**Mobile six-axis robot: product brief**

**Who and why**
- Makers of large parts (boat hulls, wind blades, machine frames) need one heavy robot that goes to the part.
- The product is a six-axis industrial arm on a self-driving, battery-powered chassis.
- Volume: 20 a year.

**Arm**
- Payload 210 kg at the tool flange; reach 2700 mm from the base axis to the wrist centre.
- Turns a full circle. The wrist centre gets 1.9 m past the front edge and 1.6 m past either side.
- The three main axes reach 40 deg/s at full load and reach.
- Tool face: ISO 9409-1-125-6-M10.

**Chassis**
- Rated to carry 3 t, including the arm and its equipment.
- Drives ahead and sideways at 0.7 m/s, on 3 % ramps and on floors uneven by 10 mm.
- While working, a safety factor of 1.3 against tipping, with nothing outside the travelling width.

**Limits when travelling**
- 3.3 m long, 2.1 m wide, 2.7 m high.
- 4.2 t without payload.

**Energy**
- 6 h of work at an average draw of 3.5 kW.
- Charges unattended in 5 h at our existing dock: three sprung contacts at 168, 200 and 232 mm above the floor, 150 A, 100 N each. The vehicle may stop 80 mm off centre.

**People and handling**
- Indoor halls, with people walking nearby: detect them on every side, and offer an emergency stop at every corner.
- The lower edge of the bodywork withstands a push of 1 kN.
- The arm comes off with a forklift: tines 120 x 50 mm, 640 mm between centres.
- Batteries and electrics can be serviced without removing the arm.

**Design reasoning**

**What decides the layout: tipping**

The payload weighs 2.06 kN. With the wrist at 2.70 m and the flange 215 mm beyond it, that is 2.06 x 2.92 = 6.0 kN m about the base axis. The arm's own moving parts add about 7 kN m, so I start from 13 kN m, before any braking.

I estimate the machine at 3.7 t, or 38.4 kN with payload. If the arm worked on the castors, 615 mm from the centre line with 50 mm of trail that can swing inward, the weight would hold 38.4 x 0.565 = 21.7 kN m, on soft tyres. Outriggers would hold more, but the brief forbids anything outside the travelling width. I therefore put four electric jacks just inside the side skirts, at 840 mm. They hold 38.4 x 0.84 = 32 kN m and lift the chassis by 20 mm. The castors then leave the floor, and the sprung drive wheels, which drop by 14 mm, clear it by 6 if it is level. A spot 10 mm higher still touches a wheel, so the jacks need at least 4 mm more stroke.

Braking remains. The drives could turn the shoulder at 115 deg/s, and a stop from there at peak torque would tilt with an estimated 29.7 kN m. That lifts no jack but leaves almost no margin. The safety board therefore holds the three main axes to 45 deg/s beyond 1.8 m of reach, and to ramps of 75 deg/s². My budget for the worst stop is then 21.8 kN m, a factor of 1.5. A tilt sensor stops the arm if a jack sinks or lifts.

The arm could stand in the middle of the deck or near one end. In the middle, the wrist would get only 1.4 m past the front. I place the base axis 798 mm ahead of centre, and the controller and inverter go in an enclosure at the rear.

**Holding the load at the shoulder**

The links are 1150 and 1220 mm, the shoulder stands 330 mm ahead of the base axis, and the elbow offset is 115 mm. With the upper link at its lowest limit, 5 degrees above level, the wrist reaches 330 + 1146 + 1225 = 2701 mm.

Payload and arm together load the shoulder with about 11 kN m. A 27 N m servo through 236:1 at 80 % efficiency gives 5.1 kN m continuously, so the rest needs balancing. A counterweight for 6.3 kN m at 0.8 m would weigh 800 kg and break the mass limit. I use a gas-and-oil cylinder instead. Its 64 mm bore less the 34.9 mm rod leaves 2259 mm², so 130 bar pulls with 29 kN. At full reach its lever is 215 mm, which makes 6.3 kN m. The drive keeps about 4.75 kN m, 350 N m below its rating.

That small reserve governs everything further out. The forearm is heat-treated cast aluminium. The two 11 kg wrist motors sit behind the elbow: at the wrist, 1.5 m further out, they would cost 22 x 9.81 x 1.5 = 324 N m.

The other axes:
- **A1:** the 27 N m servo through 214:1 gives 4.6 kN m. Ramping about 2900 kg m² at 1.31 rad/s² takes 3.8. The reducer's main bearings are rated 25 kN m, above the 21.8 of the worst stop.
- **A3:** 5.0 kN m available, about 4 needed.
- **A4 and A5:** 1.3 kN m each. The payload at the flange needs 2.06 x 0.215 = 0.44.
- **A6:** 675 N m, enough for 210 kg with its centre 0.3 m off the axis.

**Three drives through one forearm**

Two long shafts carry A4 and A5 forward, and the smaller A6 motor lies inside the forearm's front end. A5's shaft turns at up to 5150 rpm over a span of about 0.95 m. A solid 17 mm shaft would whirl near 2300 rpm. A 34.9 x 1.5 mm tube whirls near 6400, so each shaft is a tube with a turned stub welded into each end. Spur and mitre gears take the drives on to cycloidal reducers of 41, 31 and 21, placed last so that the backlash before them is divided.

The base turns 185 degrees each way, more than a fixed stop allows. A dog on the column therefore drags a slider 15 degrees each way along a slot, and a steel tube at each end of the slider folds in a crash.

**Rolling**

Two steered drive wheels sit on the centre line, one near each end, with a swivel castor at each corner. Two fixed driven wheels would be simpler but could not drive sideways. Each module slides on four posts and is pressed down by four springs: 58.5 N/mm x 28.9 mm x 4 = 6.8 kN. With the floor 10 mm lower they still press with 4.4 kN.

With 3 t aboard the machine weighs about 5.3 t. A 3 % ramp plus 2 % rolling resistance needs 2.6 kN; the wheels give 2 x 340 / 0.14 = 4.9 kN continuously. That asks for friction of 0.3 at worst (2.6 / 8.8), against about 0.5 for polyurethane on dry concrete.

**How each family is made, at twenty a year**

- **Frame:** S355 box sections and plate, sawn or plasma- and laser-cut, welded upside down on the deck. It is too large for our mill, so the foot stands on eight seat rings, ground to the height found when levelling. Eight M24 bolts pass through them into a 38 mm pad.
- **Foot, column, link arm, wrist housings:** ductile iron, sand-cast, with only the seats and holes machined. Welded boxes would need many fitted plates for these shapes, and permanent dies don't pay at this number. The shapes need draft, cores and walls of 16 mm in the link arm and 22 mm in the column.
- **Skirts and enclosure panels:** 1.9 mm DC01 sheet, cut or punched, bent where needed, powder-coated.
- **Shafts, pins and gears:** mostly turned from alloy or case-hardening steel, and ground where they run.
- **Bought:** servos with brakes, reducers, drive modules, castors, jacks, battery, inverter, controller, scanners.

**Power, cables and people**

The battery holds 51.2 V x 560 Ah = 28.7 kWh. It rolls out through one side door, and the electrical panel slides out through the other. Three copper strips at the rear meet the dock, and a contactor keeps them dead until the pilot contact closes.

The arm's harness has a slack turn in the foot, rises through the hollow A1 reducer, then runs in a 48 mm conduit under the column's tail and through the link arm. Free lengths at the three main joints take the twist.

A waist 140 mm high runs round under the deck. Two 270 degree scanners on opposite corners look along all four sides from there. A switch edge runs round the bottom, and each corner has a stop button.

**Order of assembly**

Frame first, then castors, jacks and drive modules, battery and panel, scanners, skirts and doors. The arm is built up aside from its foot, joint by joint, with the wrist assembled separately and the balancer last. It is lowered onto the levelled seat rings and bolted down; the cabinets and their enclosure follow. Four steel eyes on the foot take the forklift's tines when the arm has to come off.

**Against the brief**

- Payload 210 kg: not shown yet. With its centre at the flange, the shoulder's 350 N m reserve rests on estimated masses, and nitrogen 16 K colder uses it up. It allows only about 0.17 m beyond the flange. This is the arm's tightest limit, and the masses behind it must be weighed, and the balancer worked out for the coldest hall.
- Reach 2700 mm: met, 2701, but only with the shoulder at its lower limit. Full circle: met, ±185 degrees, though toward the rear the arm has to lift over the enclosure, whose top is 1.57 m above the floor.
- Past the edges, measured from the bumper: met, 2.17 m in front and 1.77 m at the sides.
- Main axes 40 deg/s: met, 45. I gave up most of the drives' speed for stability.
- Tipping factor 1.3: 1.5 by estimate on a level floor, to be tested on the jacks. With both drive wheels on high spots it is (38.4 - 8.8) x 0.84 / 21.8 = 1.14, missed until the stroke grows.
- Tool face: met, six M10 on a 125 mm circle.
- 3 t rating: the drive wheels' springs take 1.4 t of the 5.3, so the castors, 1.5 t each, see about 1 t on average. The arm loads the front pair more, so corner loads and frame are to be tested. Over a 10 mm dip one castor can hang, and the other on its side then carries half of 3.9 t: all four must be rated for 2 t, or one pair must rock.
- 0.7 m/s: met, 0.8. Sideways travel: met, steering ±100 degrees. Ramp: met by calculation. Uneven floor: the drive wheels follow it, with ±14 mm of travel, but the castors are unsprung, so it is to be tested.
- Travelling size: met, 2.97 x 1.85 x 2.4 m with the arm folded.
- Mass 4.2 t: 3.7 by estimate, to be weighed.
- 6 h: with 90 % of the charge used and 90 % efficiency, 23.2 / 3.5 = 6.6 h when new; to be tested. Once a tenth of the capacity has aged away it is missed, so the battery must grow.
- Charging in 5 h: 560 / 150 = 3.7 h plus the final taper; to be tested. Dock heights: met, strips at 168, 200 and 232 mm. Sideways error: met, with 100 mm of strip each side, but a centred tip lands on the mouth of the strip's middle thread, and one 70 mm off on a screw's, so contact there is to be tested.
- Detection and stops: fitted on all sides, but the scanners listed have no safety rating and look out more than 0.4 m up, over anyone lying down. Detection needs rated ones, set lower; the safety functions are to be validated.
- 1 kN at the lower edge: met by calculation. If a single skirt post takes it all, it sees about 50 MPa, and the 9.5 mm ledge above it about 190 over a width of 100 mm; S355 yields at 355.
- Forklift: met, slots of 132 x 62 mm at 640 mm centres.
- Service: met, through the side doors and the enclosure's screwed panels.

The brief sets no positioning accuracy. A welded frame on four jacks is less stiff than a concrete floor, so I would measure repeatability before promising one.

design.py (build123d, millimetres) builds the pieces and their assembly, and ends with product, the parts list, where each made piece names the folder of its shop programs. Its other words: bodies: what moves as one, the first standing still; joins: how the copies of a body hold; joints: a tree, each at 0 in the pose drawn; flexible: thin and springy; stops: copies that meet at the end of a range; loops: pins that close a linkage; couples: gears, screws, belts and cables; followers: pushed along until they touch; rolls: how it runs on the floor; springs: their two ends; cables: drawn only; order: each copy with the way it comes from, and how far; show: about six seconds of the product at work; along: threaded on before the wire is fixed; pushed: stays until it is moved on; yearly: how many are made in a year; spec: the ratings, loads, sizes and flows of such a product; drives: what moves each axis; tools: tool points with their payload. Part 1 of 7:

FILE: design.py
"""Six-axis arm, 210 kg at 2700 mm, on an autonomous chassis rated for 3 t."""
import functools
import math
from bisect import bisect
from collections import defaultdict, namedtuple
from itertools import accumulate

from build123d import *


# ---------------------------------------------------------------- words for sizes
PITCH = {3: 0.5, 4: 0.7, 5: 0.8, 6: 1, 8: 1.25, 10: 1.5, 12: 1.75, 16: 2, 20: 2.5, 24: 3}  # ISO 261 coarse
CLEAR = {3: 3.4, 4: 4.5, 5: 5.5, 6: 6.6, 8: 9, 10: 11, 12: 13.5, 16: 17.5, 20: 22, 24: 26}  # ISO 273 medium
CORE = {3: 2.5, 4: 3.3, 5: 4.2, 6: 5, 8: 6.8, 10: 8.5, 12: 10.2, 16: 14, 20: 17.5, 24: 21}
X, Y, Z = Vector(1, 0, 0), Vector(0, 1, 0), Vector(0, 0, 1)
LOW, HIGH = (Align.CENTER, Align.CENTER, Align.MIN), (Align.CENTER, Align.CENTER, Align.MAX)
PRESS, TIGHT, SLIP, PLAY = 0.09, 0.03, 0.03, 0.08  # on the diameter: pressed sleeves, pressed hubs, sliding hubs, pilots
DRAFT = math.tan(math.radians(2))
Holes = namedtuple("Holes", "at d depth kind sink pitch", defaults=("through", None, None))  # kind: through, blind, tap, blind tap, ream, blind ream, mark (reamed to its floor); sink: counterbore (d, depth); pitch: if fine
PLUG_THREAD, PLUG_L, PLUG_TAP, MARK = (10, 1), 8, 14, (6, 8)  # oil plugs, DIN 906: length, depth of thread; mastering holes: d, depth


def spot(point, way=Z, across=None):
    """A place whose z points along way."""
    return Plane(point, across or (Y if abs(way.X) > 0.9 else X), way).location


def spots(points, way=Z):
    return [spot(p, way) for p in points]


def ring(radius, count, at=Location(), start=0, skip=()):
    return [at * Rot(0, 0, start + 360 * k / count) * Pos(radius, 0, 0) for k in range(count) if k not in skip]


def radial(frame, r, z, angle):
    """A place on a cylinder about the frame's z, facing outward."""
    return frame * Rot(0, 0, angle) * spot((r, 0, z), X)


def oil_way(where, length):
    """A drilling into a gear room, and the thread of its plug."""
    return [Holes(where, PLUG_THREAD[0] - PLUG_THREAD[1], length), Holes(where, PLUG_THREAD[0], PLUG_TAP, "blind tap", pitch=PLUG_THREAD[1])]


def marks(*where):
    """Mastering holes: the two pins of a gauge drop into a pair, one each side of a joint, only at that joint's reference angle."""
    return Holes(list(where), *MARK, "mark")


def pressed(d):
    """The radius of what is pressed into a bore of diameter d."""
    return (d + PRESS) / 2


def housed(bearing):
    """The radius of a bearing's seat, N7."""
    return bearing[1] / 2 - 0.006


def corners(a, b):
    return [(i * a, j * b) for i in (-1, 1) for j in (-1, 1)]


def broken(profile, size=0.5):
    """An (r, z) outline with a lead-in chamfer at every square outside corner."""
    area = sum(a[0] * b[1] - a[1] * b[0] for a, b in zip(profile, profile[1:] + profile[:1]))
    out = []
    for a, b, c in zip(profile[-1:] + profile, profile, profile[1:] + profile[:1]):
        u, v = Vector(b) - Vector(a), Vector(c) - Vector(b)
        if b[0] > 0 and abs(u.dot(v)) < 1e-6 and u.cross(v).Z * area > 0 and min(u.length, v.length) > 2.1 * size:
            out += [tuple(Vector(b) - u.normalized() * size)[:2], tuple(Vector(b) + v.normalized() * size)[:2]]
        else:
            out.append(b)
    return out


# ---------------------------------------------------------------- chassis
LENGTH, WIDTH, DECK, CORNER = 2600, 1800, 520, 55
SHEET, HOOD_T, PANEL_T, PLATE, DECK_T, POST_PLATE_T, PAD_T = 1.9, 3.04, 4.76, 9.53, 15.88, 25.4, 38.1
BEND = {SHEET: 2.5, HOOD_T: 4, PANEL_T: 6.5}  # inside radius by thickness
EDGE_BREAK, DECK_BREAK = 0.3, 0.5  # cut edges that a hand meets are broken so much with a belt file, before they are coated
DECK_SEAM = 150  # the deck is two plates welded flush, as the cutting table is 1500 wide
ARM_X = -798
WAIST_X, WAIST_Y = LENGTH / 2 - 100, WIDTH / 2 - 100
BEAM_H, RIM_W, BEAM_W, BEAM_WALL, BEAM_R = 139.7, 50.8, 101.6, 6.35, 9.5
FRAME_TOP = DECK - DECK_T
FRAME_LOW = FRAME_TOP - BEAM_H
FRAME_MID = FRAME_TOP - BEAM_H / 2
PAD_LOW = FRAME_TOP - PAD_T
SPINE_Y, CROSS_X = 450, 360  # inner beams
BAY_Y = SPINE_Y - BEAM_W / 2
POST, POST_WALL, POST_R = 38.1, 4.763, 7
FLOOR_LOW = 60
FLOOR_TOP = FLOOR_LOW + PLATE
DOOR_GAP, DOOR_X, DOOR_Y, DOOR_TOP = 598, 590, 875, 396
LEDGE_END, LEDGE_LAP, SILL_LAP = DOOR_GAP + 6, 25, 5
SKIRT_LOW, SKIRT_TOP, SKIRT_RETURN = FLOOR_LOW - 3, FRAME_LOW + 3, 25
SKIRT_ROWS = (FLOOR_LOW + PLATE / 2, FRAME_LOW - PLATE / 2)
END_SCREWS, SIDE_SCREWS, DOOR_SCREWS = [280 * k - 700 for k in range(6)], (-1180, -920, -660), (-480, 0, 480)
EDGE_W, EDGE_LOW, EDGE_H, DOOR_EDGE_SCREWS = 26, 54, 38, (-405, -135, 135, 405)  # switch edge
EDGE_LEAD = (-300, 82, 9)  # its lead's hole in the end skirts: y, z, d
OPENING_D, OPENING_X, OPENING_Y = 165, 915, 615
CASTOR_X, CASTOR_Y = 870, OPENING_Y
# The arm works only with the chassis lifted 20 off its sprung wheels. On the jacks the weight holds 32 kN m sideways; at full reach and payload the arm tilts with 13,
# and with 29.7 if A2 were stopped from full speed at its peak torque, so no stop lifts a jack. For a margin of 1.5 (21.8 kN m; 1.8 on the brakes alone) the controller's safety board
# holds A1 to A3 to 45 deg/s (60 within 1800 of reach) and to stopping ramps of 75 deg/s2; it also keeps the arm out of the deck, the enclosure and the coil.
# A tilt sensor stops the arm if a jack lifts or sinks
JACK_X, JACK_Y, JACK_BOLTS, JACK_FLANGE, JACK_MOTOR, JACK_CLEAR, JACK_STROKE = 1100, 840, 38, 14, 72, 50, 70  # each stands just inside the side skirt
JACK_BAY, SILL_WEB = 52, 38  # the sill runs round the inner side of a jack: half the bay's width, and the sill's own
CASTOR_PLATE = [(760, 450), (1195, 450), (1195, 800), (1155, 893), (1020, 893), (900, 800), (760, 800)]  # it lies under the ledge, and on a packer under the spine
PACKER = (400, 38.1, 9.525)
PIN_X, PIN_Z, PIN_D, PIN_L = 830, 424, 40, 105
PIN_SLEEVE_D, PIN_END, PIN_FLATS = 50, -92, (19, 10)  # welded sleeve; the stud's end and its spanner flats
SEAT_RISE, SEAT_D = 2, 56  # the foot stands on eight ground rings that pass through the deck onto the pad
DISPLAY, DISPLAY_Z, BUTTON_Y, BUTTON_ZS, PORT_Y, PORT_Z = (200, 132), 232, -172, (253, 205), -122, 182
STOP_Z, LAMP_Z, LAMP, PANEL_HOLE = 284, 206, (36, 72), 22.5  # 22.5: IEC 60947-5-1 mounting hole
BRACKET = (128, 40, 42)  # scanner bracket: wide, deep, high
SCANNER_BACK, SCANNER_FORE, LEAD_HOLE = 70, 14, 12
ISOLATOR = (-645, -868)
SKIRT_POSTS = [(-1250, 0.3 * WIDTH), (-1250, -0.3 * WIDTH), (-730, 845), (-730, -845)]
HANGER_X, FLOOR_WAIST, FLOOR_NOTCH = 520, 460, 370
DRIVE_X, WHEEL_R, WHEEL_W, GUIDE, CARRIER, CARRIER_LOW, BOUNCE = 820, 140, 110, 170, 490, 345, 14  # sprung, steered drive wheels
STEER_M, STEER_TEETH, SLEW_BOLTS = 3, (100, 20), 105
STEER_OFF = STEER_M * sum(STEER_TEETH) / 2
SPRING = dict(wire=9, outer=66, coils=6, free=134, fitted=PAD_LOW - CARRIER_LOW - DECK_T)  # four press each wheel down with 7 kN
CASTOR_R, CASTOR_W, CASTOR_TRAIL, CASTOR_TOP = 125, 90, 50, FRAME_LOW - PLATE - DECK_T
BATTERY, BATTERY_Y, PANEL, PANEL_Y = (820, 800, 270), 250, (880, 620), -520
BATTERY_LIFT, BATTERY_ROLLERS, BATTERY_PLUG = 10, corners(360, 300), (280, 215)  # it rolls out through the far door; its plug faces that door: x, z
BATTERY_SOCKET, PLUG_NOSE = spot((BATTERY_PLUG[0], BATTERY[1] / 2, BATTERY_PLUG[1]), Y), (110, 64, 30)
PENDANT = (250, 300)  # the teach pendant's socket in the rear skirt: y, z
CHARGE_Z, CHARGE_BLOCK, STRIP, STRIP_PITCH = 200, (260, 120, 16), (200, 19.05, 9.525), 32
RISER = (600, -620, 90)  # cable hole in the deck

FRONT_CORNER = Pos(-LENGTH / 2 + CORNER / 2, -WIDTH / 2 + CORNER / 2) * Rot(0, 0, -45)  # its -y points out of the chamfer
SCANNER_AT = FRONT_CORNER * Pos(0, SCANNER_BACK, FRAME_LOW)
END_HOLES = [spot((-LENGTH / 2 + SHEET, y, 0), -X) for y in END_SCREWS]
SIDE_HOLES = [spot((x, s * (WIDTH / 2 - SHEET), 0), Y * s) for x in SIDE_SCREWS for s in (-1, 1)]
SILL_TAPS = Holes([Pos(0, 0, PLATE / 2) * a for a in END_HOLES + SIDE_HOLES], 5, 14, "blind tap")
BRACKET_FEET = [(s * (BRACKET[0] / 2 + 12), 0) for s in (-1, 1)]
BRACKET_TAPS = Holes([Pos(0, 0, PLATE - FRAME_LOW) * SCANNER_AT * Pos(*p) for p in BRACKET_FEET], 5, PLATE, "tap")
SCANNER_SCREWS = [(s * 22, -4) for s in (-1, 1)]
BATTERY_FEET, BATTERY_LUG = corners(280, BATTERY[1] / 2 + 18), 7
PANEL_FEET = corners(PANEL[0] / 2 - 12, PANEL[1] / 2 - 40)
DOOR_FOOT = DOOR_Y + 13
DOOR_EDGE_HOLES = [spot((x, -WIDTH / 2, 0), -Y) for x in DOOR_EDGE_SCREWS]
FLOOR_TAPS = [Holes(spots([(x, s * DOOR_FOOT, PLATE) for x in DOOR_SCREWS for s in (-1, 1)] + [(x, PANEL_Y + y, PLATE) for x, y in PANEL_FEET]), 5, PLATE, "tap"),
              Holes(spots([(x, BATTERY_Y + y, PLATE) for x, y in BATTERY_FEET]), 8, PLATE, "tap"),
              Holes([Rot(0, 0, turn) * Pos(0, 0, PLATE / 2) * a for turn in (0, 180) for a in DOOR_EDGE_HOLES], 5, 14, "blind tap")]
DOOR_RAIL = (1120, 25.4, 12.7)
DOOR_RAIL_TAPS = Holes(spots([(x, 0, DOOR_RAIL[2] / 2) for x in DOOR_SCREWS]), 5, DOOR_RAIL[2], "tap")
PIN_HOLES = [Holes(spots([(s * PIN_X, side * RIM_W / 2, PIN_Z - FRAME_MID) for s in (-1, 1)], Y * side), PIN_SLEEVE_D, BEAM_WALL) for side in (-1, 1)]
CASTOR_TAPS = Holes(spots([(x, y, DECK_T) for x, y in corners(70, 88)]), 16, DECK_T, "tap")
JACK_TAPS = Holes(spots([(JACK_X - CASTOR_X + x, JACK_Y - CASTOR_Y + y, DECK_T) for x, y in corners(JACK_BOLTS, JACK_BOLTS)]), 10, DECK_T, "tap")
GUIDE_SPOTS = corners(GUIDE, GUIDE)
STEER_FEET = [(x, y - STEER_OFF) for x, y in corners(55, 35)]
# Each guide bush holds two PTFE-lined sleeves, and floats on its four screws until it has found its post
BUSH_D, BUSH_FLANGE, BUSH_LIP, BUSH_BOLTS, GUIDE_D, LINER, CARRIER_WAYS = 46, 50, 14, 40, 32, (36, 20), (100, 72, 49)
CARRIER_HOLES = [Holes(ring(SLEW_BOLTS, 8, Pos(0, 0, DECK_T), 22.5), CLEAR[10], DECK_T), Holes(spots([(*p, DECK_T) for p in STEER_FEET]), 8, DECK_T, "tap"),
                 Holes([a for p in GUIDE_SPOTS for a in ring(BUSH_BOLTS, 4, Pos(*p, DECK_T))], 10, DECK_T, "tap")]
GUIDE_COLLAR, GUIDE_FLATS, GUIDE_STUD, GUIDE_RELIEF, GUIDE_R = (20.5, 16), 36, 25, (8.2, 4), GUIDE_D / 2 - 0.06  # collar and relief: radius, height
GUIDE_SEAT, PAD_WAY = (44, 1), 260  # the spot face that squares a post; the opening between the posts
GUIDE_TOP = PAD_LOW + GUIDE_SEAT[1]
BUSH_L, GUIDE_L = GUIDE_TOP - CARRIER_LOW - BOUNCE - GUIDE_COLLAR[1], GUIDE_TOP - CARRIER_LOW + BUSH_LIP + BOUNCE
GUIDE_BUSH = broken([(LINER[0] / 2, -BUSH_LIP), (BUSH_FLANGE, -BUSH_LIP), (BUSH_FLANGE, 0), (BUSH_D / 2, 0), (BUSH_D / 2, BUSH_L), (LINER[0] / 2, BUSH_L)])
BUSH_HOLES = Holes([a * Rot(180, 0, 0) for a in ring(BUSH_BOLTS, 4, Pos(0, 0, -BUSH_LIP))], CLEAR[10], BUSH_LIP)
GUIDE_POST = broken([(0, -GUIDE_L), (GUIDE_R, -GUIDE_L), (GUIDE_R, -GUIDE_COLLAR[1]), (GUIDE_COLLAR[0], -GUIDE_COLLAR[1]), (GUIDE_COLLAR[0], 0), (10, 0), (10, GUIDE_STUD), (0, GUIDE_STUD)], 1)
GUIDE_TAP = Holes([spot((0, 0, -GUIDE_L), -Z)], 12, 22, "blind tap")
PIN_SHOULDER = BEAM_WALL - RIM_W  # the pin's full diameter bears in its sleeve; its nut clamps the sleeve's floor
LIFTING_PIN = broken([(0, PIN_END), (12, PIN_END), (12, PIN_SHOULDER), (PIN_D / 2, PIN_SHOULDER), (PIN_D / 2, PIN_L), (0, PIN_L)], 1.5)
PIN_SLEEVE = broken([(12.5, -RIM_W), (PIN_SLEEVE_D / 2 - 0.1, -RIM_W), (PIN_SLEEVE_D / 2 - 0.1, 0), (PIN_D / 2 + 0.15, 0), (PIN_D / 2 + 0.15, PIN_SHOULDER), (12.5, PIN_SHOULDER)])
SEAT_RING = broken([(CLEAR[24] / 2, 0), (SEAT_D / 2, 0), (SEAT_D / 2, DECK_T + SEAT_RISE), (CLEAR[24] / 2, DECK_T + SEAT_RISE)])
STRIP_SCREWS = (-70, 70)
STRIP_TAPS = [Holes(spots([(x, 0, STRIP[2] / 2) for x in STRIP_SCREWS]), 6, STRIP[2], "tap"), Holes([Pos(0, 0, STRIP[2] / 2)], 10, STRIP[2], "tap")]
TERMINAL, LUG_T, LUG_L = (18, 25), 3, 45  # a copper post passes freely through the block, and the lug is clamped on its end: d, length
STRIP_SUNK, BLOCK_FEET = 8, corners(CHARGE_BLOCK[0] / 2 - 12, CHARGE_BLOCK[1] / 2 - 12)
BLOCK_HOLES = [Holes(spots([(x, k * STRIP_PITCH, CHARGE_BLOCK[2] - STRIP_SUNK) for x in STRIP_SCREWS for k in (-1, 0, 1)]), CLEAR[6], CHARGE_BLOCK[2] - STRIP_SUNK),
               Holes(spots([(*p, CHARGE_BLOCK[2]) for p in BLOCK_FEET]), 6, CHARGE_BLOCK[2], "tap"),
               Holes(spots([(0, k * STRIP_PITCH, CHARGE_BLOCK[2] - STRIP_SUNK) for k in (-1, 0, 1)]), TERMINAL[0] + 0.5, CHARGE_BLOCK[2] - STRIP_SUNK)]

# The electrical panel: name, middle, body size
UNITS = [("Traction driver", (-300, 200), (170, 130, 70)), ("Traction driver", (300, 200), (170, 130, 70)), ("Steering driver", (-320, 40), (130, 90, 45)),
         ("Steering driver", (320, 40), (130, 90, 45)), ("Main contactor", (0, 230), (80, 70, 90)), ("Fuse block", (0, 90), (190, 60, 55)),
         ("Converter", (0, -50), (200, 100, 50)), ("Navigation computer", (290, -170), (200, 150, 65)), ("Safety controller", (-300, -170), (160, 110, 90)),
         ("Jack driver", (-285, -60), (170, 80, 45)), ("Charge contactor", (250, -50), (70, 60, 70)), ("Branch fuses", (0, -140), (120, 40, 50)), ("Tilt sensor", (-128, 225), (60, 50, 30))]
BOARD, BOARD_AT, BOARD_T, BOARD_LIFT = (100, 70), (0, -215), 1.6, 8  # lamp board
BOARD_HOLES = corners(BOARD[0] / 2 - 5, BOARD[1] / 2 - 5)
BOARD_PLUGS = {"J1": (-30, 26), "J2": (20, 26), **{f"J{3 + k}": (20 * k - 30, -26) for k in range(4)}}  # supply, inputs, four lamps
UNIT_FEET = [(x + s * (size[0] / 2 + 9), y) for _, (x, y), size in UNITS for s in (-1, 1)]
PANEL_HOLES = [Holes(spots([(*p, PANEL_T) for p in UNIT_FEET]), 4, PANEL_T, "tap"), Holes(spots([(*p, PANEL_T) for p in PANEL_FEET]), CLEAR[5], PANEL_T),
               Holes(spots([(BOARD_AT[0] + x, BOARD_AT[1] + y, PANEL_T) for x, y in BOARD_HOLES]), 3, PANEL_T, "tap")]

# ---------------------------------------------------------------- enclosure
HOUSE_D, HOUSE_H = 800, 1050
HOUSE_X = LENGTH / 2 - HOUSE_D
WINDOW, WINDOW_LOW, MULLION_Y, TOP_SLOT = (380, 205), 42, 22, (-175, 950, 14, 130)
LOUVRE, LOUVRE_PITCH, LOUVRE_TOP = (66, 12, 5), (140, 27), 948
FRONT_LOUVRES, SIDE_LOUVRES, REAR_LOUVRES = (115, 5), (-5, 3), (-280, 5)  # first column, columns
FANS, FAN_WAY, FAN_SCREWS = [(x, 915) for x in (0, 190)], 122, corners(68, 68)  # above the inverter; they draw air in through window and louvres
PANEL_SCREW_HOLE = CLEAR[5]  # for M4, with room for the welded frame's tolerance
POST_H, LONG_RAIL, SHORT_RAIL = HOUSE_H - SHEET, WIDTH - 2 * (SHEET + POST), HOUSE_D - 2 * (SHEET + POST)
RAIL_ZS = (POST / 2, POST_H - POST / 2)
LONG_SCREWS, SHORT_SCREWS, POST_SCREWS = (-840, -425, 0, 425, 840), (-275, 275), (50, POST_H / 2, POST_H - 50)
REAR_SCREWS, ROOF_SCREWS, HOUSE_BOLTS = (-840, -450, -60, 60, 450, 840), (-700, -230, 230, 700), (-180, 180)
POST_Y, POST_X = WIDTH / 2 - SHEET - POST / 2, HOUSE_D / 2 - SHEET - POST / 2
CONTROLLER, CONTROLLER_AT, INVERTER, INVERTER_AT = (558, 792, 960), (950, -410), (500, 560, 820), (960, 400)
CABINET_FEET = {"Controller": [(CONTROLLER_AT[0] + x, CONTROLLER_AT[1] + y) for x, y in corners(200, CONTROLLER[1] / 2 + 18)],
                "Inverter": [(INVERTER_AT[0] + x, INVERTER_AT[1] + y) for x, y in corners(180, INVERTER[1] / 2 + 18)]}
HOUSE_FEET = [(HOUSE_X + HOUSE_D / 2 + x, s * POST_Y) for x in HOUSE_BOLTS for s in (-1, 1)]
CLEAT_AT, CLEAT_Z, CLEAT_WAYS, CLEAT_FEET = (563, -95), 115, {"motor": (-35, 24), "data": (35, 12)}, (-80, 80)  # cable clamp behind the window: y and d of each cable
EARTH_POINTS = {"controller": (635, -250), "inverter": (665, 200), "enclosure": (570, 170)}
REAR_DECK_TAPS = [Holes(spots([(*p, DECK_T) for feet in CABINET_FEET.values() for p in feet]), 10, DECK_T, "tap"),
                  *[Holes(spots([(*p, DECK_T) for p in points]), 8, DECK_T, "tap") for points in (HOUSE_FEET, EARTH_POINTS.values(), [(CLEAT_AT[0], CLEAT_AT[1] + y) for y in CLEAT_FEET])]]


def rail_taps(along, way):
    return Holes([spot(X * s + way * (POST / 2), way) for s in along], 4, POST_WALL, "tap")


# Enclosure tubes lie along their own x, with -y outward: length and holes
TUBES = {"corner_post": (POST_H, [rail_taps([z - POST_H / 2 for z in POST_SCREWS], -Y)]),
         "front_rail": (LONG_RAIL, [rail_taps(LONG_SCREWS, -Y), rail_taps(ROOF_SCREWS, Z)]),
         "rear_rail": (LONG_RAIL, [rail_taps(REAR_SCREWS, -Y), rail_taps(ROOF_SCREWS, Z)]),
         "side_rail": (SHORT_RAIL, [rail_taps(SHORT_SCREWS, -Y), *[Holes(spots([(x, 0, s * POST / 2) for x in HOUSE_BOLTS], Z * s), d, POST_WALL) for s, d in ((1, 16), (-1, CLEAR[8]))]]),
         "mullion": (POST_H - 2 * POST, [])}

# ---------------------------------------------------------------- arm: x forward, y to its left, z up
SHOULDER, LINK, FOREARM, ELBOW_UP, FLANGE = (330, 645), 1150, 1220, 115, 215
A2, A3, A5 = -132, 158, -105  # the transport pose
BASE = Pos(ARM_X, 0, DECK + SEAT_RISE) * Rot(0, 0, 180)
LINK_AT = BASE * Pos(SHOULDER[0], 0, SHOULDER[1]) * Rot(0, A2, 0)
FORE_AT = LINK_AT * Pos(LINK, 0, 0) * Rot(0, A3, 0)
WRIST_AT = FORE_AT * Pos(FOREARM, 0, ELBOW_UP)
SWING_AT = WRIST_AT * Rot(0, A5, 0)

# Servos: flange, its thickness, length, pilot, bolt circle, screw, shaft, its length, key
Servo = namedtuple("Servo", "side lip length pilot circle screw shaft stub key")
MAIN, WRIST, HAND = Servo(180, 16, 280, 130, 200, 12, 32, 50, 10), Servo(126, 12, 232, 110, 145, 8, 19, 40, 6), Servo(100, 10, 185, 80, 115, 8, 14, 28, 5)
# Cycloidal reducers, z toward the output from the seat: flange (r, from, to), pilot (r, depth), body (r, to), output (r, from, to),
# main bearing section, case bolts (r, count, thread), output bolts (r, count, thread)
Reducer = namedtuple("Reducer", "flange pilot body out race bolts out_bolts ratio")
R1 = Reducer((233, 0, 135), (170, 10), (233, 135), (156, 8, 142), 25, (198, 18, 16), (130, 15, 16), 63)
R2 = Reducer((200, 0, 30), (165, 20), (164, 88), (140, 16, 100), 14, (184, 20, 12), (112, 12, 16), 236)
R3 = Reducer((165, 0, 25), (135, 20), (134, 80), (112, 16, 90), 12, (150, 16, 10), (88, 16, 12), 236)
R4 = Reducer((106, 0, 14), (70, 4), (84, 56), (64, 2, 68), 9, (95, 10, 8), (48, 10, 12), 41)
R5 = Reducer((94, -20, 0), (94, 20), (76, 36), (62, -18, 38), 8, (85, 10, 8), (48, 12, 12), 31)
R6 = Reducer((88, 0, 16), (60, 22), (72, 32), (60, 2, 39), 7, (80, 12, 8), (50, 6, 10), 21)
SPIGOT, SOCKET_R, CABLE_BORE = (50, 4), 36, 40
OUT_SUNK, OUT_DOWEL = {R1: 11, R4: 16, R5: 16}, (12, 24)  # A4 has nine M12 and A5 eight: friction alone holds 4650 and 4150 N m, and a dowel clocks each
PLUG_PITCH, PLUG_ENDS = 28, (0.66, 0.84)  # the two angled plugs of a servo, as shares of its length


def servo_bolts(m, at=Location()):
    return ring(m.circle / 2, 4, at, 45)


def case_bolts(r, at=Location()):
    return ring(*r.bolts[:2], at, 180 / r.bolts[1])


def out_places(r, at):
    radius, count, _ = r.out_bolts
    return ring(radius, count, at, 180, (count - 1, 0, 1)) if r in (R1, R5) else ring(radius, count, at, 180 / count)  # A1 leaves room for its pinion, A5 for the A6 shaft


def out_bolts(r, at=Location()):
    return [a for k, a in enumerate(out_places(r, at)) if k != 4 or r not in (R4, R5)]


def out_dowel(r, at=Location()):
    return out_places(r, at)[4]


# Foot
FOOT, FOOT_R, FOOT_T, FOOT_H = 754, 432, 32, 243
FLARE = [(342, FOOT_T), (312, 56), (268, 98), (233, 146), (219, 195), (215, FOOT_H)]
FLARE_IN = [(322, -1), (298, 38), (250, 88), (212, 138), (190, 176), (162, 198)]
FOOT_BOLTS = [Rot(0, 0, 45 + 90 * k + s * 11) * Pos(390, 0, 0) for k in range(4) for s in (-1, 1)]
FOOT_DOWELS = [Pos(0, s * 358, 0) for s in (-1, 1)]
FOOT_PORT = (-280, 43)  # cable way
EYE_X, EYE_T, EYE_Y, EYE_Z, EYE_SLOT, EYE_PAD, EYE_BOLT = 180, 25.4, (205, 435), (98, 222), (132, 62), (110, 330, 376), (137, 353)
BOX_X, BOX_Y, BOX_TOP, BOX_BOLT = (-480, -242), 150, 288, (-345, 178)
BOX_SCREWS = (90, 250)
FOOT_HOLES = [Holes(case_bolts(R1, Pos(0, 0, FOOT_H)), 16, 30, "blind tap"),
              Holes([a * Pos(0, 0, FOOT_T) for a in FOOT_BOLTS], CLEAR[24], FOOT_T, sink=(48, 2)),
              Holes(spots([(*p, FOOT_T) for p in corners(*EYE_BOLT)]), 16, FOOT_T, "tap"),
              Holes(spots([(BOX_BOLT[0], s * BOX_BOLT[1], FOOT_T) for s in (-1, 1)]), 10, 20, "blind tap"),
              Holes([a * Pos(0, 0, FOOT_T) for a in FOOT_DOWELS], 16, FOOT_T, "ream")]
ON_DECK = Pos(ARM_X, 0, 0)
PAD_HOLES = [Holes([ON_DECK * a * Pos(0, 0, PAD_T) for a in FOOT_BOLTS], 24, PAD_T, "tap"), Holes(spots([(x - DRIVE_X, y, 0) for x, y in GUIDE_SPOTS], -Z), 20, PAD_T, "tap", GUIDE_SEAT)]
POST_PLATE_TAPS = Holes(spots([(*p, 0) for p in GUIDE_SPOTS], -Z), 20, POST_PLATE_T, "tap", GUIDE_SEAT)
DECK_DOWELS = Holes([ON_DECK * a * Pos(0, 0, DECK_T) for a in FOOT_DOWELS], 16, DECK_T, "ream")
DECK_EARTH_TAP = Holes([ON_DECK * Pos(535, -100, DECK_T)], 8, DECK_T, "tap")
BOX_TAPS = Holes([spot((BOX_X[0] + 20, s * BOX_Y, z), Y * s) for z in BOX_SCREWS for s in (-1, 1)], 4, PANEL_T, "tap")
SOCKETS = {"motor": (-40, 105, (110, 36), 66), "data": (85, 235, (26, 26), 24)}  # y, z, cut-out, screws to each side
RDC = (-45, 215, (120, 90, 34))  # resolver converter

# Column: rows of x, z0, z1, y0, y1, fullness
COLUMN = [(-514, 503, 629, -112, 30, 4), (-440, 502, 631, -114, 38, 4), (-350, 468, 641, -120, 72, 4.5), (-230, 422, 651, -126, 136, 5), (-100, 400, 660, -126, 194, 5),
          (20, 398, 680, -126, 222, 5), (120, 400, 746, -126, 214, 5), (230, 412, 834, -126, 190, 5), (310, 430, 858, -126, 172, 5), (542, 433, 858, -126, 166, 5)]
COLUMN_ENDS, COLUMN_WALL = dict(start=(63, "z"), end=(212, "z")), 22
COLUMN_SEAT, COLUMN_LOW, COLUMN_FLOOR, MOTOR_SEAT = FOOT_H + R1.out[2], FOOT_H + R1.out[2] - 5, 434, 446
A1_M, A1_TEETH, A1_FACE = 3, (68, 20), 20
A1_OFF = A1_M * sum(A1_TEETH) / 2
A1_MOTOR = spot((-A1_OFF, 0, MOTOR_SEAT), -Z)
GEAR_ROOM, WELL, SEAT_PAD, PINION_WAY = (110, 34), (-100, 272, 204), 186, 37
WELL_STEP = (-150, MOTOR_SEAT - 2)  # where the tail's underside rises, the well's floor steps up: behind x, to z
# The A1 oil bath: the pinion's pocket has a cast floor, and an O-ring inside the screws seals the column on the reducer's output. The motor's flange is set with liquid sealant
BATH_FLOOR, BATH_RING, BATH_GROOVE, CORD = 8, 228.19, (117.7, 4.763, 2.7), 3.53  # O-ring AS568-270; its groove: outer radius, width, depth; the cord of all large O-rings
TUBE_SEAL, TUBE_WAY = (100, 10), 43  # the seal between column and cable tube: d, height
SIDE = spot((0, 0, 0), -Y)  # a sketch of (x, z), with its depth along -y
ALONG_X, ALONG_Y = spot((0, 0, 0), X), spot((0, 0, 0), Y)
A2_SEAT = spot((SHOULDER[0], -40, SHOULDER[1]), -Y)
WINDOW_R, WINDOW_TIP = 153, (146, 520, 18)
HUB_ROOM, PIVOT_R = [(0, 0, 233), (-185, 110, 49), (0, 0, 233), (-30, -175, 84)], 46  # the recess for the link's hub; the tip of the balancer's boss
PIVOT, BALANCER_Y, CRANK, PIN_SEAT, PIN_D2, EYE_W = (-450, 565), -215, 225, (50, 21), 45, 48
PIN_FACE = BALANCER_Y + EYE_W / 2 + 8
PIVOT_AT = spot((PIVOT[0], PIN_FACE, PIVOT[1]), -Y)
CONDUIT, CONDUIT_BEND = 48, 153  # the corrugated conduit: its diameter, and the radius to which it is laid
HOSE_PORT, HOSE_DIP = (-438, -48, 484), (-408, -76, 372)  # it hangs in a bow under the tail
HOSE_LOW, HOSE_LOOP = (-330, -300, 390), (SHOULDER[0], -680, SHOULDER[1])  # then it runs forward under the balancer, and turns in on the A2 axis
HOSE_AT, HOSE_WAY = spot(HOSE_PORT, (Vector(HOSE_DIP) - Vector(HOSE_PORT)).normalized()), 30
GAUGE_BOSS = (436, 448)
COLUMN_A1_TAPS = Holes([a * Rot(180, 0, 0) for a in out_bolts(R1, Pos(0, 0, COLUMN_SEAT))], 16, 32, "blind tap")
COLUMN_MOTOR_TAPS = Holes(servo_bolts(MAIN, Pos(-A1_OFF, 0, MOTOR_SEAT)), 12, 18, "blind tap")
COLUMN_A2_TAPS = Holes(case_bolts(R2, A2_SEAT), 12, 24, "blind tap")
SIDE_PADS = [(x, z) for x in (8, 104) for z in (456, 560)]
SIDE_PAD_Y = 224
COLUMN_PAD_TAPS = Holes(spots([(x, SIDE_PAD_Y, z) for x, z in SIDE_PADS], Y), 10, 14, "blind tap")
TAIL_PAD, TAIL_PAD_Y = [(-470, 532, 15), (-470, 600, 15)], 44
TAIL_TAPS = Holes(spots([(x, TAIL_PAD_Y, z) for x, z, _ in TAIL_PAD], Y), 8, 12, "blind tap")
NOSE_TAPS = Holes([radial(SIDE * Pos(*SHOULDER), 210, -70, a) for a in (-8, -16)], 8, 11, "blind tap")
PIN_FLOOR = 33  # the boss is hollow behind its thread
COLUMN_PIN_TAP = Holes([PIVOT_AT * Pos(0, 0, -PIN_SEAT[1])], 20, PIN_FLOOR, "tap")
DRAIN, SUMP = -72, (148, 14, 16)  # where the drain lies round A1; the channel to it, between two screws: reach, wide, high
COLUMN_OIL = [*oil_way([Pos(10, -75, COLUMN_FLOOR)], COLUMN_FLOOR - COLUMN_SEAT - GEAR_ROOM[1]), *oil_way([radial(Location(), R1.flange[0], COLUMN_SEAT + BATH_FLOOR + 5, DRAIN)], R1.flange[0] - SUMP[0] + 1)]  # fill, drain
HOLDER_RING = Vector(HOSE_LOW) + (Vector(HOSE_LOOP) - Vector(HOSE_LOW)) / 4  # the conduit's holder
HOLDER_AT = spot((HOLDER_RING.X, -126, HOLDER_RING.Z), -Y)
HOLDER_TAP = Holes([HOLDER_AT], 12, 24, "tap", (24, 9))
# The axes are mastered at A1 0, A2 -120, A3 120 and A4 to A6 0
A1_MARK, A2_MARK, A3_MARK = -60, -62, -157.5  # where the pairs of holes lie round their axes
COLUMN_MARKS = marks(radial(Location(), R1.flange[0], 393, A1_MARK), radial(SIDE * Pos(*GAUGE_BOSS), 24, 12, A2_MARK))

# End stops, 2 to 3 degrees beyond the controller's limits. A1 turns more than once round, so a dog on the column drags a slider along a slot
# At the slot's end a steel tube on the slider bears the drive's peak (47 kN). In a crash it folds at 85 kN, takes up the 1.6 kJ of the laden arm at 60 deg/s in 19 mm, and is then renewed.
# The slider's flange and keeper hold the tilt with 55 kN, and the keeper's two M16 carry 75 kN
A1_DOG, DOG_W = [(257, 397, 15), (257, 432, 20), (215, 410, 24)], 32
DRAG_R, DRAG_WAY, DRAG_HALF, DRAG_W, DRAG_PLAY = 258, 15, 7, 36, 0.3  # the slot's radius; the travel each way and half the slider, in degrees; the slot's width
DRAG_FLANGE, DRAG_HEAD, DRAG_RING = (234.5, 285, 8), (28, 23), 38  # radii and height; diameter and height
CRUSH, CRUSH_SEAT = (25.4, 3.175, 40), (25.5, 4)  # the tube: d, wall, length
STOP_PLATE, STOP_PLATE_TOP, STOP_BOLTS, STOP_SEAT = (288, 46), COLUMN_LOW - DRAG_FLANGE[2], (140, 220), (268, 18)  # outer radius, half its angle; a screw's seat: radius, half its width
STOP_PLATE_HOLES = Holes([radial(Location(), STOP_SEAT[0], PAD_T / 2, a) for a in STOP_BOLTS], CLEAR[20], STOP_SEAT[0] - R1.flange[0] + 0.5)
STOP_CASE_TAPS = Holes([radial(Location(), R1.flange[0], STOP_PLATE_TOP - PAD_T / 2 - FOOT_H, a) for a in STOP_BOLTS], 20, 29)
DRAG_LOW, DRAG_SCREWS = -PAD_T - DRAG_PLAY, [(-DRAG_R, s * 14) for s in (-1, 1)]
DRAG_TAPS, KEEPER_HOLES = Holes(spots([(*q, DRAG_LOW) for q in DRAG_SCREWS], -Z), 16, 28, "blind tap"), Holes(spots([(*q, 0) for q in DRAG_SCREWS], -Z), CLEAR[16], DECK_T)
CRUSH_SEATS = Holes([Rot(0, 0, -s * DRAG_HALF) * spot((2.5 - DRAG_R, 0, -16), Y * s) for s in (-1, 1)], *CRUSH_SEAT)
CRUSH_TUBE = [(CRUSH[0] / 2 - CRUSH[1], 0), (CRUSH[0] / 2, 0), (CRUSH[0] / 2, CRUSH[2] - 1.5), (CRUSH[0] / 2 - 1.5, CRUSH[2]), (CRUSH[0] / 2 - CRUSH[1], CRUSH[2])]  # its chamfer starts the fold
BUFFER, BUFFER_STUD = (60, 30), (20, 25)  # A2 and A3 each have one buffer, which the link arm's dogs meet from either side
A2_BUFFER = A2_SEAT * Rot(0, 0, 208) * Pos(240, 0, 52)
A2_BUFFER_TAP = Holes([A2_BUFFER], BUFFER_STUD[0], BUFFER_STUD[1] + 4, "blind tap")

# Link arm: rows of x; z of front, crease, rear crease, rear; y of the near and far face
SHANK = [(-75, -160, -90, 90, 155, -152, -250), (-15, -190, -88, 90, 162, -147, -312), (65, -200, -80, 88, 158, -144, -335), (170, -195, -65, 84, 138, -142, -342),
         (320, -177, -52, 78, 114, -141, -345), (480, -161, -52, 74, 105, -141, -345), (640, -147, -42, 70, 100, -141, -340), (800, -137, -32, 62, 94, -143, -330),
         (950, -134, -42, 72, 106, -150, -315), (1070, -135, -60, 80, 124, -157, -294), (1180, -130, -70, 80, 126, -162, -266)]
LINK_PART, LINK_WALL, LINK_ROOM = -215, 16, (55, 130, 1045)  # the hollow begins at its front and at its rear, and ends
Hub = namedtuple("Hub", "x r near far face wall pocket reducer")
HUBS = [Hub(0, 188, -87, -232, -140, 40, 140, R2), Hub(LINK, 162, -145, -256, -195, 32, 108, R3)]
LINK_BOLTS = [Holes(out_bolts(h.reducer, spot((h.x, h.face - h.wall, 0), -Y)), CLEAR[m], h.wall, sink=(d, 2)) for h, m, d in zip(HUBS, (16, 12), (26, 20))]
CRANK_AT, LUG_NEAR, LUG_R = spot((0, PIN_FACE, CRANK), -Y), -131, 44
LUG = [(0, CRANK, LUG_R), (-25, 150, 26), (25, 150, 26)]
HORNS, HORN, HORN_NEAR = (215, 56), [(205, 0, 24), (178, 0, 32)], -96  # the dogs of A2: their angles, and the outline of one
A3_DOG, A3_DOG_NEAR = [(LINK - 187, s * 70, 16) for s in (-1, 1)], -136
CRANK_TAP = Holes([CRANK_AT * Pos(0, 0, -PIN_SEAT[1])], 20, LUG_NEAR - PIN_FACE - PIN_SEAT[1], "tap")
LINK_MARKS = marks(radial(SIDE, 184.5, 105, A2_MARK - 120), radial(SIDE * Pos(LINK, 0), 161, 170, A3_MARK - 120))
LINK_WINDOW = (868, 15, 92, 50)  # x, z, long, wide
LINK_DRAIN = 16  # radius of the core's print in the far wall
LINK_DUCT, DUCT_TILT = (-258, 27), 12  # harness ways from both hub pockets: y, r; the elbow's pocket is small, so its way lies along the conduit's bend
DUCT_BEND = Pos(LINK - CONDUIT_BEND, LINK_DUCT[0] - CONDUIT_BEND) * Rot(0, 0, -DUCT_TILT)
DUCT_MOUTHS = [spot((HUBS[0].pocket - 3, LINK_DUCT[0], 0), -X), DUCT_BEND * spot((20, CONDUIT_BEND, 0), X)]

# Forearm: rows of x, z0, z1, y0, y1, fullness
FORE_BACK, FORE_END, FORE_WALL = -180, 790, 11
FORE = [(FORE_BACK, 88, 266, -133, 133, 7), (-135, 84, 262, -131, 131, 6), (-60, 62, 240, -122, 122, 4.5), (40, 32, 231, -116, 116, 3.6), (200, 0, 229, -113, 113, 3.1),
        (350, -2, 228, -112, 112, 2.7), (560, 2, 227, -112, 112, 2.3), (800, 4, 226, -111, 111, 2)]
SHAFT_Y, SHAFT_Z, SHAFT_D = 64, 48, 17  # the two drive shafts, from the A4 axis
A3_SEAT = spot((0, -105, 0), -Y)
CHIN, SCOOP, SCOOP_FLOOR, SCOOP_DROP = (168, 400, 38, 34), (132, 262, 0, 28), -72, 8  # radius at the elbow; x, z and radius of the tip
TOP_PADS, TOP_PAD_Y = [(235, 256), (70, 244)], 62
REAR_MOTORS = [spot((FORE_BACK, s * SHAFT_Y, ELBOW_UP + SHAFT_Z), X) for s in (-1, 1)]  # A4, A5
FORE_MOUTH, COUPLING_WAY, MOTOR_WAY = 82, 36, MAIN.side + 10
FORE_PORT, FORE_DUCT = (330, -113, 112, LINK_DUCT[1]), (190, 20, 60, 22)  # the harness enters the far side and leaves toward the A3 motor: x, y, z, r
DUCT_AT, DUCT_SLEEVE = spot(FORE_DUCT[:3], Vector(1, 0, 1).normalized(), Y), (32, 46, 8)  # a grey sleeve lines the way out: how far it stands out, its length, its collar
CASE_R, CASE_L, CASE_WALL, CASE_BOSS, CASE_LIP = 110, 80, 38, (66, 10), 24
CASE_BOLTS = ring(100, 10, skip=(1, 4))
CASE_DOWEL, CASE_DOWELS = (8, 20), ring(96, 2, start=90)  # a dowel and a diamond pin, as on the wrist cover
CASE_ON_FORE = spot((FORE_END, 0, ELBOW_UP), X)
# The casting is hardened to T6. With 2 d of thread each M10 of class 10.9 (60 kN) breaks before it strips (70 kN); tightened to 43 kN, the sixteen hold 15500 N m by friction
FORE_A3_TAPS, A3_BOSS = Holes(case_bolts(R3, A3_SEAT), 10, 23, "blind tap"), 33
FORE_A3_THROUGH = Holes(sorted(FORE_A3_TAPS.at, key=lambda a: a.position.Z)[-2:], CORE[10], A3_BOSS)  # the two that end beside the A4 shaft are drilled through
FORE_REAR_TAPS = Holes([a * Rot(180, 0, 0) for m in REAR_MOTORS for a in servo_bolts(WRIST, m)], 8, 16, "blind tap")
FORE_SHAFT_WAYS = Holes([CASE_ON_FORE * Pos(s * SHAFT_Y, SHAFT_Z) for s in (-1, 1)], 40, 32)
FORE_END_HOLES = [Holes([CASE_ON_FORE * a for a in CASE_BOLTS], 8, 19, "blind tap"), Holes([CASE_ON_FORE * a for a in CASE_DOWELS], CASE_DOWEL[0], CASE_DOWEL[1] / 2 + 1, "blind ream")]
SHAFT_RELIEF, FORE_MARK = 20, marks(radial(SIDE, 165.5, 88, A3_MARK))  # the core's radius round the shafts where they pass the elbow
A3_BUFFER = SIDE * Rot(0, 0, 24) * Pos(205, 0, 115)
A3_BUFFER_TAP = A2_BUFFER_TAP._replace(at=[A3_BUFFER])

CASE_AT = spot((FORE_END - FOREARM, 0, 0), X)
A4_SEAT = CASE_AT * Pos(0, 0, CASE_L)
NECK_END = FORE_END - FOREARM + CASE_L + R4.out[2]
SPUR_M, PINION_Z, A4_TEETH, DRUM_TEETH, BACKLASH = 2, 17, 63, 98, 0.12
APEX = -SPUR_M * (PINION_Z + DRUM_TEETH) / 2
A5_GEAR_Z, A4_GEAR_Z, CASE_FACE, IDLER_TEETH, CASE_STEP = 40, 60, 14, 23, 58  # the two layers of gears in the gear case
SHAFT_BEARING, SHAFT_SHOULDER, SHAFT_PAIR = (SHAFT_D, 40, 12), 34, 28  # 6203 C3; a pair runs in the oil, each side of a shoulder, between the shaft's collar and its pinion
SHAFT_SEAT = SHAFT_BEARING[1] / 2 - 0.015  # P7: in the aluminium the rings keep their grip up to 80 C
SHAFT_SEAL, SEAL_GAP = (22, 42, 7), 2  # DIN 3760; one behind each pair, and one in the neck sleeve, which parts the gear case's oil from the neck's
SHAFT_SEATS, SHAFT_TUBE, STUB_SPIGOT, STUB_FLANGE = (CASE_STEP, CASE_WALL), (34.925, 1.5), (15.85, 20), 3  # A4, A5; the tube is wide and thin, so that it runs below its whirling speed
Stub = namedtuple("Stub", "r length flat collar")
PINION_STUB = Stub(SHAFT_D / 2 + 0.006, SHAFT_PAIR + A5_GEAR_Z - CASE_WALL + CASE_FACE, CASE_FACE + 1, (SHAFT_SEAL[0] / 2, 40))  # the seal runs on its collar, which is long enough to keep the weld from the hardened land
MOTOR_STUB, SHAFT_FLAT = Stub(SHAFT_D / 2, 52, 20, (SHAFT_TUBE[0] / 2, STUB_FLANGE)), SHAFT_D / 2 - 1.5
SHAFT_L = FORE_END + CASE_WALL - SHAFT_PAIR - PINION_STUB.collar[1] - MOTOR_STUB.collar[1] - MOTOR_STUB.length - FORE_BACK - WRIST.stub - 2
CASE_BLANK = broken([(15, -CASE_BOSS[1] + 4), (HAND.pilot / 2, -CASE_BOSS[1] + 4), (HAND.pilot / 2, -CASE_BOSS[1]), (CASE_BOSS[0], -CASE_BOSS[1]), (CASE_BOSS[0], 0), (CASE_R, 0),
                     (CASE_R, CASE_L), (R4.pilot[0], CASE_L), (R4.pilot[0], CASE_STEP), (24, CASE_STEP), (24, CASE_WALL), (15, CASE_WALL)])
SHAFT_SPOTS, SHAFT_ROOM, FLUTE_R = [(-SHAFT_Y, SHAFT_Z), (SHAFT_Y, SHAFT_Z)], 22, 19.05 / 2
IDLER_SPOT, IDLER_ROOM, IDLER_PIN = (SHAFT_Y / 2, SHAFT_Z / 2), 27, (12, 40)
CASE_HOLES = [Holes([a * Pos(0, 0, CASE_LIP) for a in CASE_BOLTS], CLEAR[8], CASE_LIP), Holes(case_bolts(R4, Pos(0, 0, CASE_L)), 8, 19, "blind tap"),
              Holes([Pos(*IDLER_SPOT, CASE_WALL)], IDLER_PIN[0] - 0.03, 24, "blind ream")]  # reamed under size: the idler's m6 pin is held by its press fit alone
HAND_TURN, A4_MARK = 135, 198  # the A6 motor's corners stand clear of the two shafts
HAND_SEAT = Pos(0, 0, -CASE_BOSS[1]) * Rot(0, 0, -HAND_TURN)
CASE_OIL, CASE_MARK = oil_way([radial(Location(), CASE_R, 48, a) for a in (90, 270)], CASE_R - 23), marks(radial(Location(), CASE_R, 40, A4_MARK))
CASE_BACK_HOLES = [Holes([a * Rot(180, 0, 0) for a in servo_bolts(HAND, HAND_SEAT)], 8, 18, "blind tap"), Holes([a * Rot(180, 0, 0) for a in CASE_DOWELS], CASE_DOWEL[0], CASE_DOWEL[1] / 2 + 1, "blind ream")]
Miter = namedtuple("Miter", "module teeth face toe back hub bore flat nose fit")  # nose: the hub's end, which meets only a bearing's inner ring; fit: on the bore
# The A6 pair lies in the dish of the A5 pair. At the peak of 17.6 N m it bears 940 MPa on its flanks and 200 at its roots; with a load factor of 2, 1330 and 390
BIG, DISHED, SMALL = Miter(2, 32, 12, 24, 42, 17, 20, 8.8, 11.3, -TIGHT), Miter(2, 32, 10, 30, 48, 15, 20, 8.8, 11.6, 0.04), Miter(2, 22, 9, 15, 26.4, 12, 9.525, 3.8, 10.3, -TIGHT)
# A gear that lies over a needle cup is not pressed, which would pinch the needles: it slides on, keyed by its flat, and is bonded with retaining compound (220 N m or more, for a peak of 28)
NEEDLE, THRUST, THRUST_RACE = (SMALL.bore, 14.288, 9.5), (SMALL.bore, 20.6, 1.98), 1.6  # SCE66; NTA-613 between a TRB-613 washer and the mitre gear's ground hub
CUP, SEAT = NEEDLE[1] / 2 - 0.008, 10.006  # radii: N6 for a needle cup, m5 for a bore of 20

NOSE_SEAT, CORE_SEAL = 30, (*NEEDLE[:2], 3)  # two cups stand this far into the tube shaft, behind the overhung A6 gear; a seal lies behind the cup at its other end
B626, B6001, B6003, B6004, B6804, B6904 = (6, 19, 6), (12, 28, 8), (17, 35, 10), (20, 42, 12), (20, 32, 7), (20, 37, 9)
DRUM_R, DRUM_IN, DRUM_OUT, NECK_R, TAIL_R, BARREL_R, PLUG_Y = 115, 44, 98, 55, 30, 46, -50
A5_SEAT = spot((0, 77, 0), -Y, -X)
A5_FACE = 77 - R5.out[2]
A5_GEAR_Y, A6_GEAR_Y, DRUM_FACE = 100, 112, 10
NECK = [(0, NECK_END), (62, NECK_END), (62, NECK_END + 26), (NECK_R, NECK_END + 36), (NECK_R - 1, APEX - 45), (BARREL_R - 3, APEX), (0, APEX)]
DRUM = [(0, DRUM_IN - 1), (DRUM_R - 14, DRUM_IN - 1), (DRUM_R - 3, DRUM_IN + 6), (DRUM_R, DRUM_IN + 16), (DRUM_R, DRUM_OUT), (0, DRUM_OUT)]
BARREL = [(0, PLUG_Y), (BARREL_R - 3, PLUG_Y), (BARREL_R, PLUG_Y + 8), (BARREL_R, 50), (TAIL_R, 84), (TAIL_R, DRUM_OUT), (0, DRUM_OUT)]
CAST_BORE, CAST_ROOF, SLEEVE_SEAT = 37, 43, 40
# The cross shaft's gear thrusts toward the cover, through a 6804 onto a retaining ring; its collar and a 6904 hold it the other way. Both seats and the ring's groove are cut in one holding
CROSS_BEARINGS, CROSS_RING = (DISHED.back, DRUM_OUT - B6904[2]), (33.7, 1.3, 2.4)  # the groove, DIN 472: diameter, width; the ring's breadth
CROSS_GROOVE = CROSS_BEARINGS[0] + B6804[2]
NECK_FACE, COVER_DOWEL, COVER_DOWELS = spot((NECK_END, 0, 0), X), (6, 16), ring(109, 2, start=90)
NECK_TAPS = Holes([a * Rot(180, 0, 0) for a in out_bolts(R4, NECK_FACE)], 12, 23, "blind tap")
NECK_DOWEL = Holes([out_dowel(R4, NECK_FACE) * Rot(180, 0, 0)], OUT_DOWEL[0], OUT_DOWEL[1] / 2, "blind ream")
DRUM_DOWELS = Holes([spot((0, DRUM_OUT, 0), Y, -X) * a for a in COVER_DOWELS], COVER_DOWEL[0], COVER_DOWEL[1] / 2, "blind ream")
HOUSING_MARKS = marks(radial(ALONG_X, NECK_R + 0.5, NECK_END + 56, A4_MARK), radial(ALONG_Y, DRUM_R, 74, -90))
DRUM_TAPS = [Holes([a * Rot(180, 0, 0) for a in case_bolts(R5, A5_SEAT)], 8, 17, "blind tap"), Holes(ring(107, 8, spot((0, DRUM_OUT, 0), Y, -X), 22.5), 4, 11, "blind tap")]
COVER = [(DRUM_R, 0), (DRUM_R - 1, 16), (DRUM_R - 5, 27), (DRUM_R - 14, 34), (75, 39), (24, 42), (19, 48), (0, 48)]
COVER_IN, COVER_BORE = [(100, -1), (99, 24), (96, 27), (72, 32), (0, 35)], (102.3, 25.8)  # as cored; the wall round the A6 wheel is milled: radius, depth
COVER_POCKET = 26
COVER_HOLES = Holes(ring(107, 8, Pos(0, 0, 36), 22.5), CLEAR[4], 36, sink=(8, 9))
COVER_DOWEL_HOLES = Holes([a * Rot(180, 0, 0) for a in COVER_DOWELS], COVER_DOWEL[0], COVER_DOWEL[1] / 2 + 1, "blind ream")
COVER_OIL, PLUG_OIL = (Holes([at], PLUG_THREAD[0], PLUG_TAP, "tap", pitch=PLUG_THREAD[1]) for at in (Pos(0, 0, COVER[-1][1]), spot((0, 0, -4), -Z)))
PLUG = broken([(0, -4), (41, -4), (41, 0), (pressed(2 * SOCKET_R), 0), (pressed(2 * SOCKET_R), 10), (0, 10)])
TUBE_D, TUBE_BORE = 22.225, 12.7
TUBE_L = APEX - DISHED.toe - (FORE_END - FOREARM + A5_GEAR_Z)
TUBE_FRONT, TUBE_REAR, TAIL_SEAT = DISHED.back - DISHED.toe + B6004[2], A4_GEAR_Z - A5_GEAR_Z + B6804[2], NEEDLE[2] + CORE_SEAL[2]
TUBE = broken([(CUP, 0), (SEAT, 0), (SEAT, TUBE_FRONT), (SHAFT_SEAL[0] / 2, TUBE_FRONT), (SHAFT_SEAL[0] / 2, TUBE_L - TUBE_REAR), (SEAT, TUBE_L - TUBE_REAR), (SEAT, TUBE_L),
               (CUP, TUBE_L), (CUP, TUBE_L - TAIL_SEAT), (TUBE_BORE / 2, TUBE_L - TAIL_SEAT), (TUBE_BORE / 2, NOSE_SEAT), (CUP, NOSE_SEAT)], 0.3)
CORE_L, CROSS_CORE_L, CORE_FLATS = APEX - SMALL.toe - (FORE_END - FOREARM - CASE_BOSS[1] + HAND.stub + 3), DRUM_OUT + COVER_POCKET - SMALL.toe, (SMALL.back - SMALL.toe, 16)  # 3 of end play in its coupling
CORE_SHAFT = broken([(0, 0), (SMALL.bore / 2, 0), (SMALL.bore / 2, CORE_L), (0, CORE_L)], 0.8)
CROSS_CORE = broken([(0, 0), (SMALL.bore / 2, 0), (SMALL.bore / 2, CROSS_CORE_L), (B626[0] / 2 + 0.003, CROSS_CORE_L), (B626[0] / 2 + 0.003, CROSS_CORE_L + B626[2]), (0, CROSS_CORE_L + B626[2])], 0.3)
PINION_R = SPUR_M * (PINION_Z + 2) / 2
CROSS_SHAFT = broken([(CUP, DISHED.toe), (SEAT, DISHED.toe), (SEAT, DRUM_OUT), (11.8, DRUM_OUT), (11.8, A5_GEAR_Y), (PINION_R, A5_GEAR_Y), (PINION_R, A5_GEAR_Y + DRUM_FACE), (CUP, A5_GEAR_Y + DRUM_FACE),
                      (CUP, A5_GEAR_Y + DRUM_FACE - NEEDLE[2]), (5.5, A5_GEAR_Y + DRUM_FACE - NEEDLE[2]), (5.5, DISHED.toe + NEEDLE[2]), (CUP, DISHED.toe + NEEDLE[2])], 0.3)
AXLE_END, AXLE_KEY = A6_GEAR_Y + 17, (6, 14, 3.5)  # DIN 6885 A
AXLE = broken([(0, -BIG.back - B6003[2]), (SEAT - 1.5, -BIG.back - B6003[2]), (SEAT - 1.5, -BIG.back), (SEAT, -BIG.back), (SEAT, -BIG.toe), (TUBE_D / 2, -BIG.toe), (TUBE_D / 2, A5_GEAR_Y + DRUM_FACE - B6804[2]),
               (SEAT, A5_GEAR_Y + DRUM_FACE - B6804[2]), (SEAT, AXLE_END), (0, AXLE_END)], 0.3)
# Spur gears that the shop cuts: module, teeth, face, bore, keyway (wide, to), hub (r, length)
Gear = namedtuple("Gear", "module teeth face bore key hub", defaults=(None,))
A1_PINION, IDLER = Gear(A1_M, A1_TEETH[1], A1_FACE, MAIN.shaft + SLIP, (MAIN.key, 19.3), (26, 38)), Gear(SPUR_M, IDLER_TEETH, 2 * B6001[2], 2 * housed(B6001), None)
A1_PINION_TAP = Holes([spot((-A1_PINION.hub[0], 0, 30), -X)], 8, 11, "tap")
A4_WHEEL, A5_WHEEL, A6_WHEEL = Gear(SPUR_M, A4_TEETH, CASE_FACE, 40, (8, 23.3)), Gear(SPUR_M, DRUM_TEETH, DRUM_FACE, 40, (8, 23.3)), Gear(SPUR_M, DRUM_TEETH, DRUM_FACE, 20 - TIGHT, (6, 12.8), (20, 17))

A6_X, HEAD_R, HEAD_TOP, HUB_R, LEG_Y = 158, 98, 192, 62, (-124, -68)
A6_SEAT = spot((A6_X, 0, 0), X)
HEAD = [(0, 0), (44, 0), (45, 76), (59, 102), (86, 130), (HEAD_R, 146), (HEAD_R, HEAD_TOP - 4), (HEAD_R - 3, HEAD_TOP), (0, HEAD_TOP)]  # its cone stays clear of the wrist's barrel at both ends of A5
LEG = [(-80, *LEG_Y, -80, 80, 5, 0), (10, *LEG_Y, -80, 80, 5, 0), (100, *LEG_Y, -70, 70, 5, 0), (180, LEG_Y[0] + 2, LEG_Y[1] + 6, -60, 60, 5, 0)]
CAP_AT, CAP_R = spot((0, LEG_Y[0] - 2, 0), -Y), 52
SWING_HUB_TAPS = Holes([a * Rot(180, 0, 0) for a in out_bolts(R5, A5_SEAT * Pos(0, 0, R5.out[2]))], 12, 23, "blind tap")
SWING_DOWEL = NECK_DOWEL._replace(at=[out_dowel(R5, A5_SEAT * Pos(0, 0, R5.out[2])) * Rot(180, 0, 0)])
SWING_CORE, SWING_BORE = 33, (35, 20)  # the way of the A6 input's mitre gear as cored, and as bored: radius, from x
SWING_MARKS = marks(radial(ALONG_Y, HUB_R, -15, -90), radial(ALONG_X, HEAD_R, 152, 90))
SWING_HEAD_TAPS = Holes(case_bolts(R6, A6_SEAT), 8, 17, "blind tap")
SWING_CAP_TAPS = Holes(ring(44, 4, CAP_AT, 45), 6, 13, "blind tap")


def sleeve(g, end, outside, rear):
    """A bearing sleeve behind a mitre gear, z from the apex."""
    seat = g.back + B6004[2]
    return broken([(housed(B6004), g.back), (27, g.back), (27, outside[0][1] - 9), *outside, (outside[-1][0], end), *rear, (18, seat), (housed(B6004), seat)])


def stub(s):
    """An end of a drive shaft: z from its collar, behind it the flange and the spigot that are welded to the tube."""
    (r, long), (collar, wide), rim = STUB_SPIGOT, s.collar, SHAFT_TUBE[0] / 2
    step = [(rim, STUB_FLANGE - wide), (collar, STUB_FLANGE - wide)] * (collar < rim)
    return broken([(0, -wide - long), (r, -wide - long), (r, -wide), (rim, -wide), *step, (collar, 0), (s.r, 0), (s.r, s.length), (0, s.length)])


NECK_L, HEAD_L, NECK_COLLAR, SHIM = APEX - NECK_END, A6_X - R6.pilot[1], (38.5, 6), 0.5  # the neck sleeve slides in, and the A4 reducer clamps its collar on the shim that sets both mitre meshes
NECK_SEAL = NECK_L + NECK_COLLAR[1] - SHAFT_SEAL[2]
NECK_SLEEVE = sleeve(DISHED, NECK_L + NECK_COLLAR[1], [(SOCKET_R - SLIP / 2, NECK_L - SLEEVE_SEAT + 6), (SOCKET_R - SLIP / 2, NECK_L + SHIM), (NECK_COLLAR[0] - SLIP / 2, NECK_L + SHIM)],
                     [(SHAFT_SEAL[1] / 2, NECK_L + NECK_COLLAR[1]), (SHAFT_SEAL[1] / 2, NECK_SEAL), (18, NECK_SEAL)])
HEAD_SLEEVE = sleeve(BIG, HEAD_L, [(pressed(2 * SOCKET_R), HEAD_L - SLEEVE_SEAT)], [(18, HEAD_L)])
CAP_L = -LEG_Y[0] + 2 - BIG.back
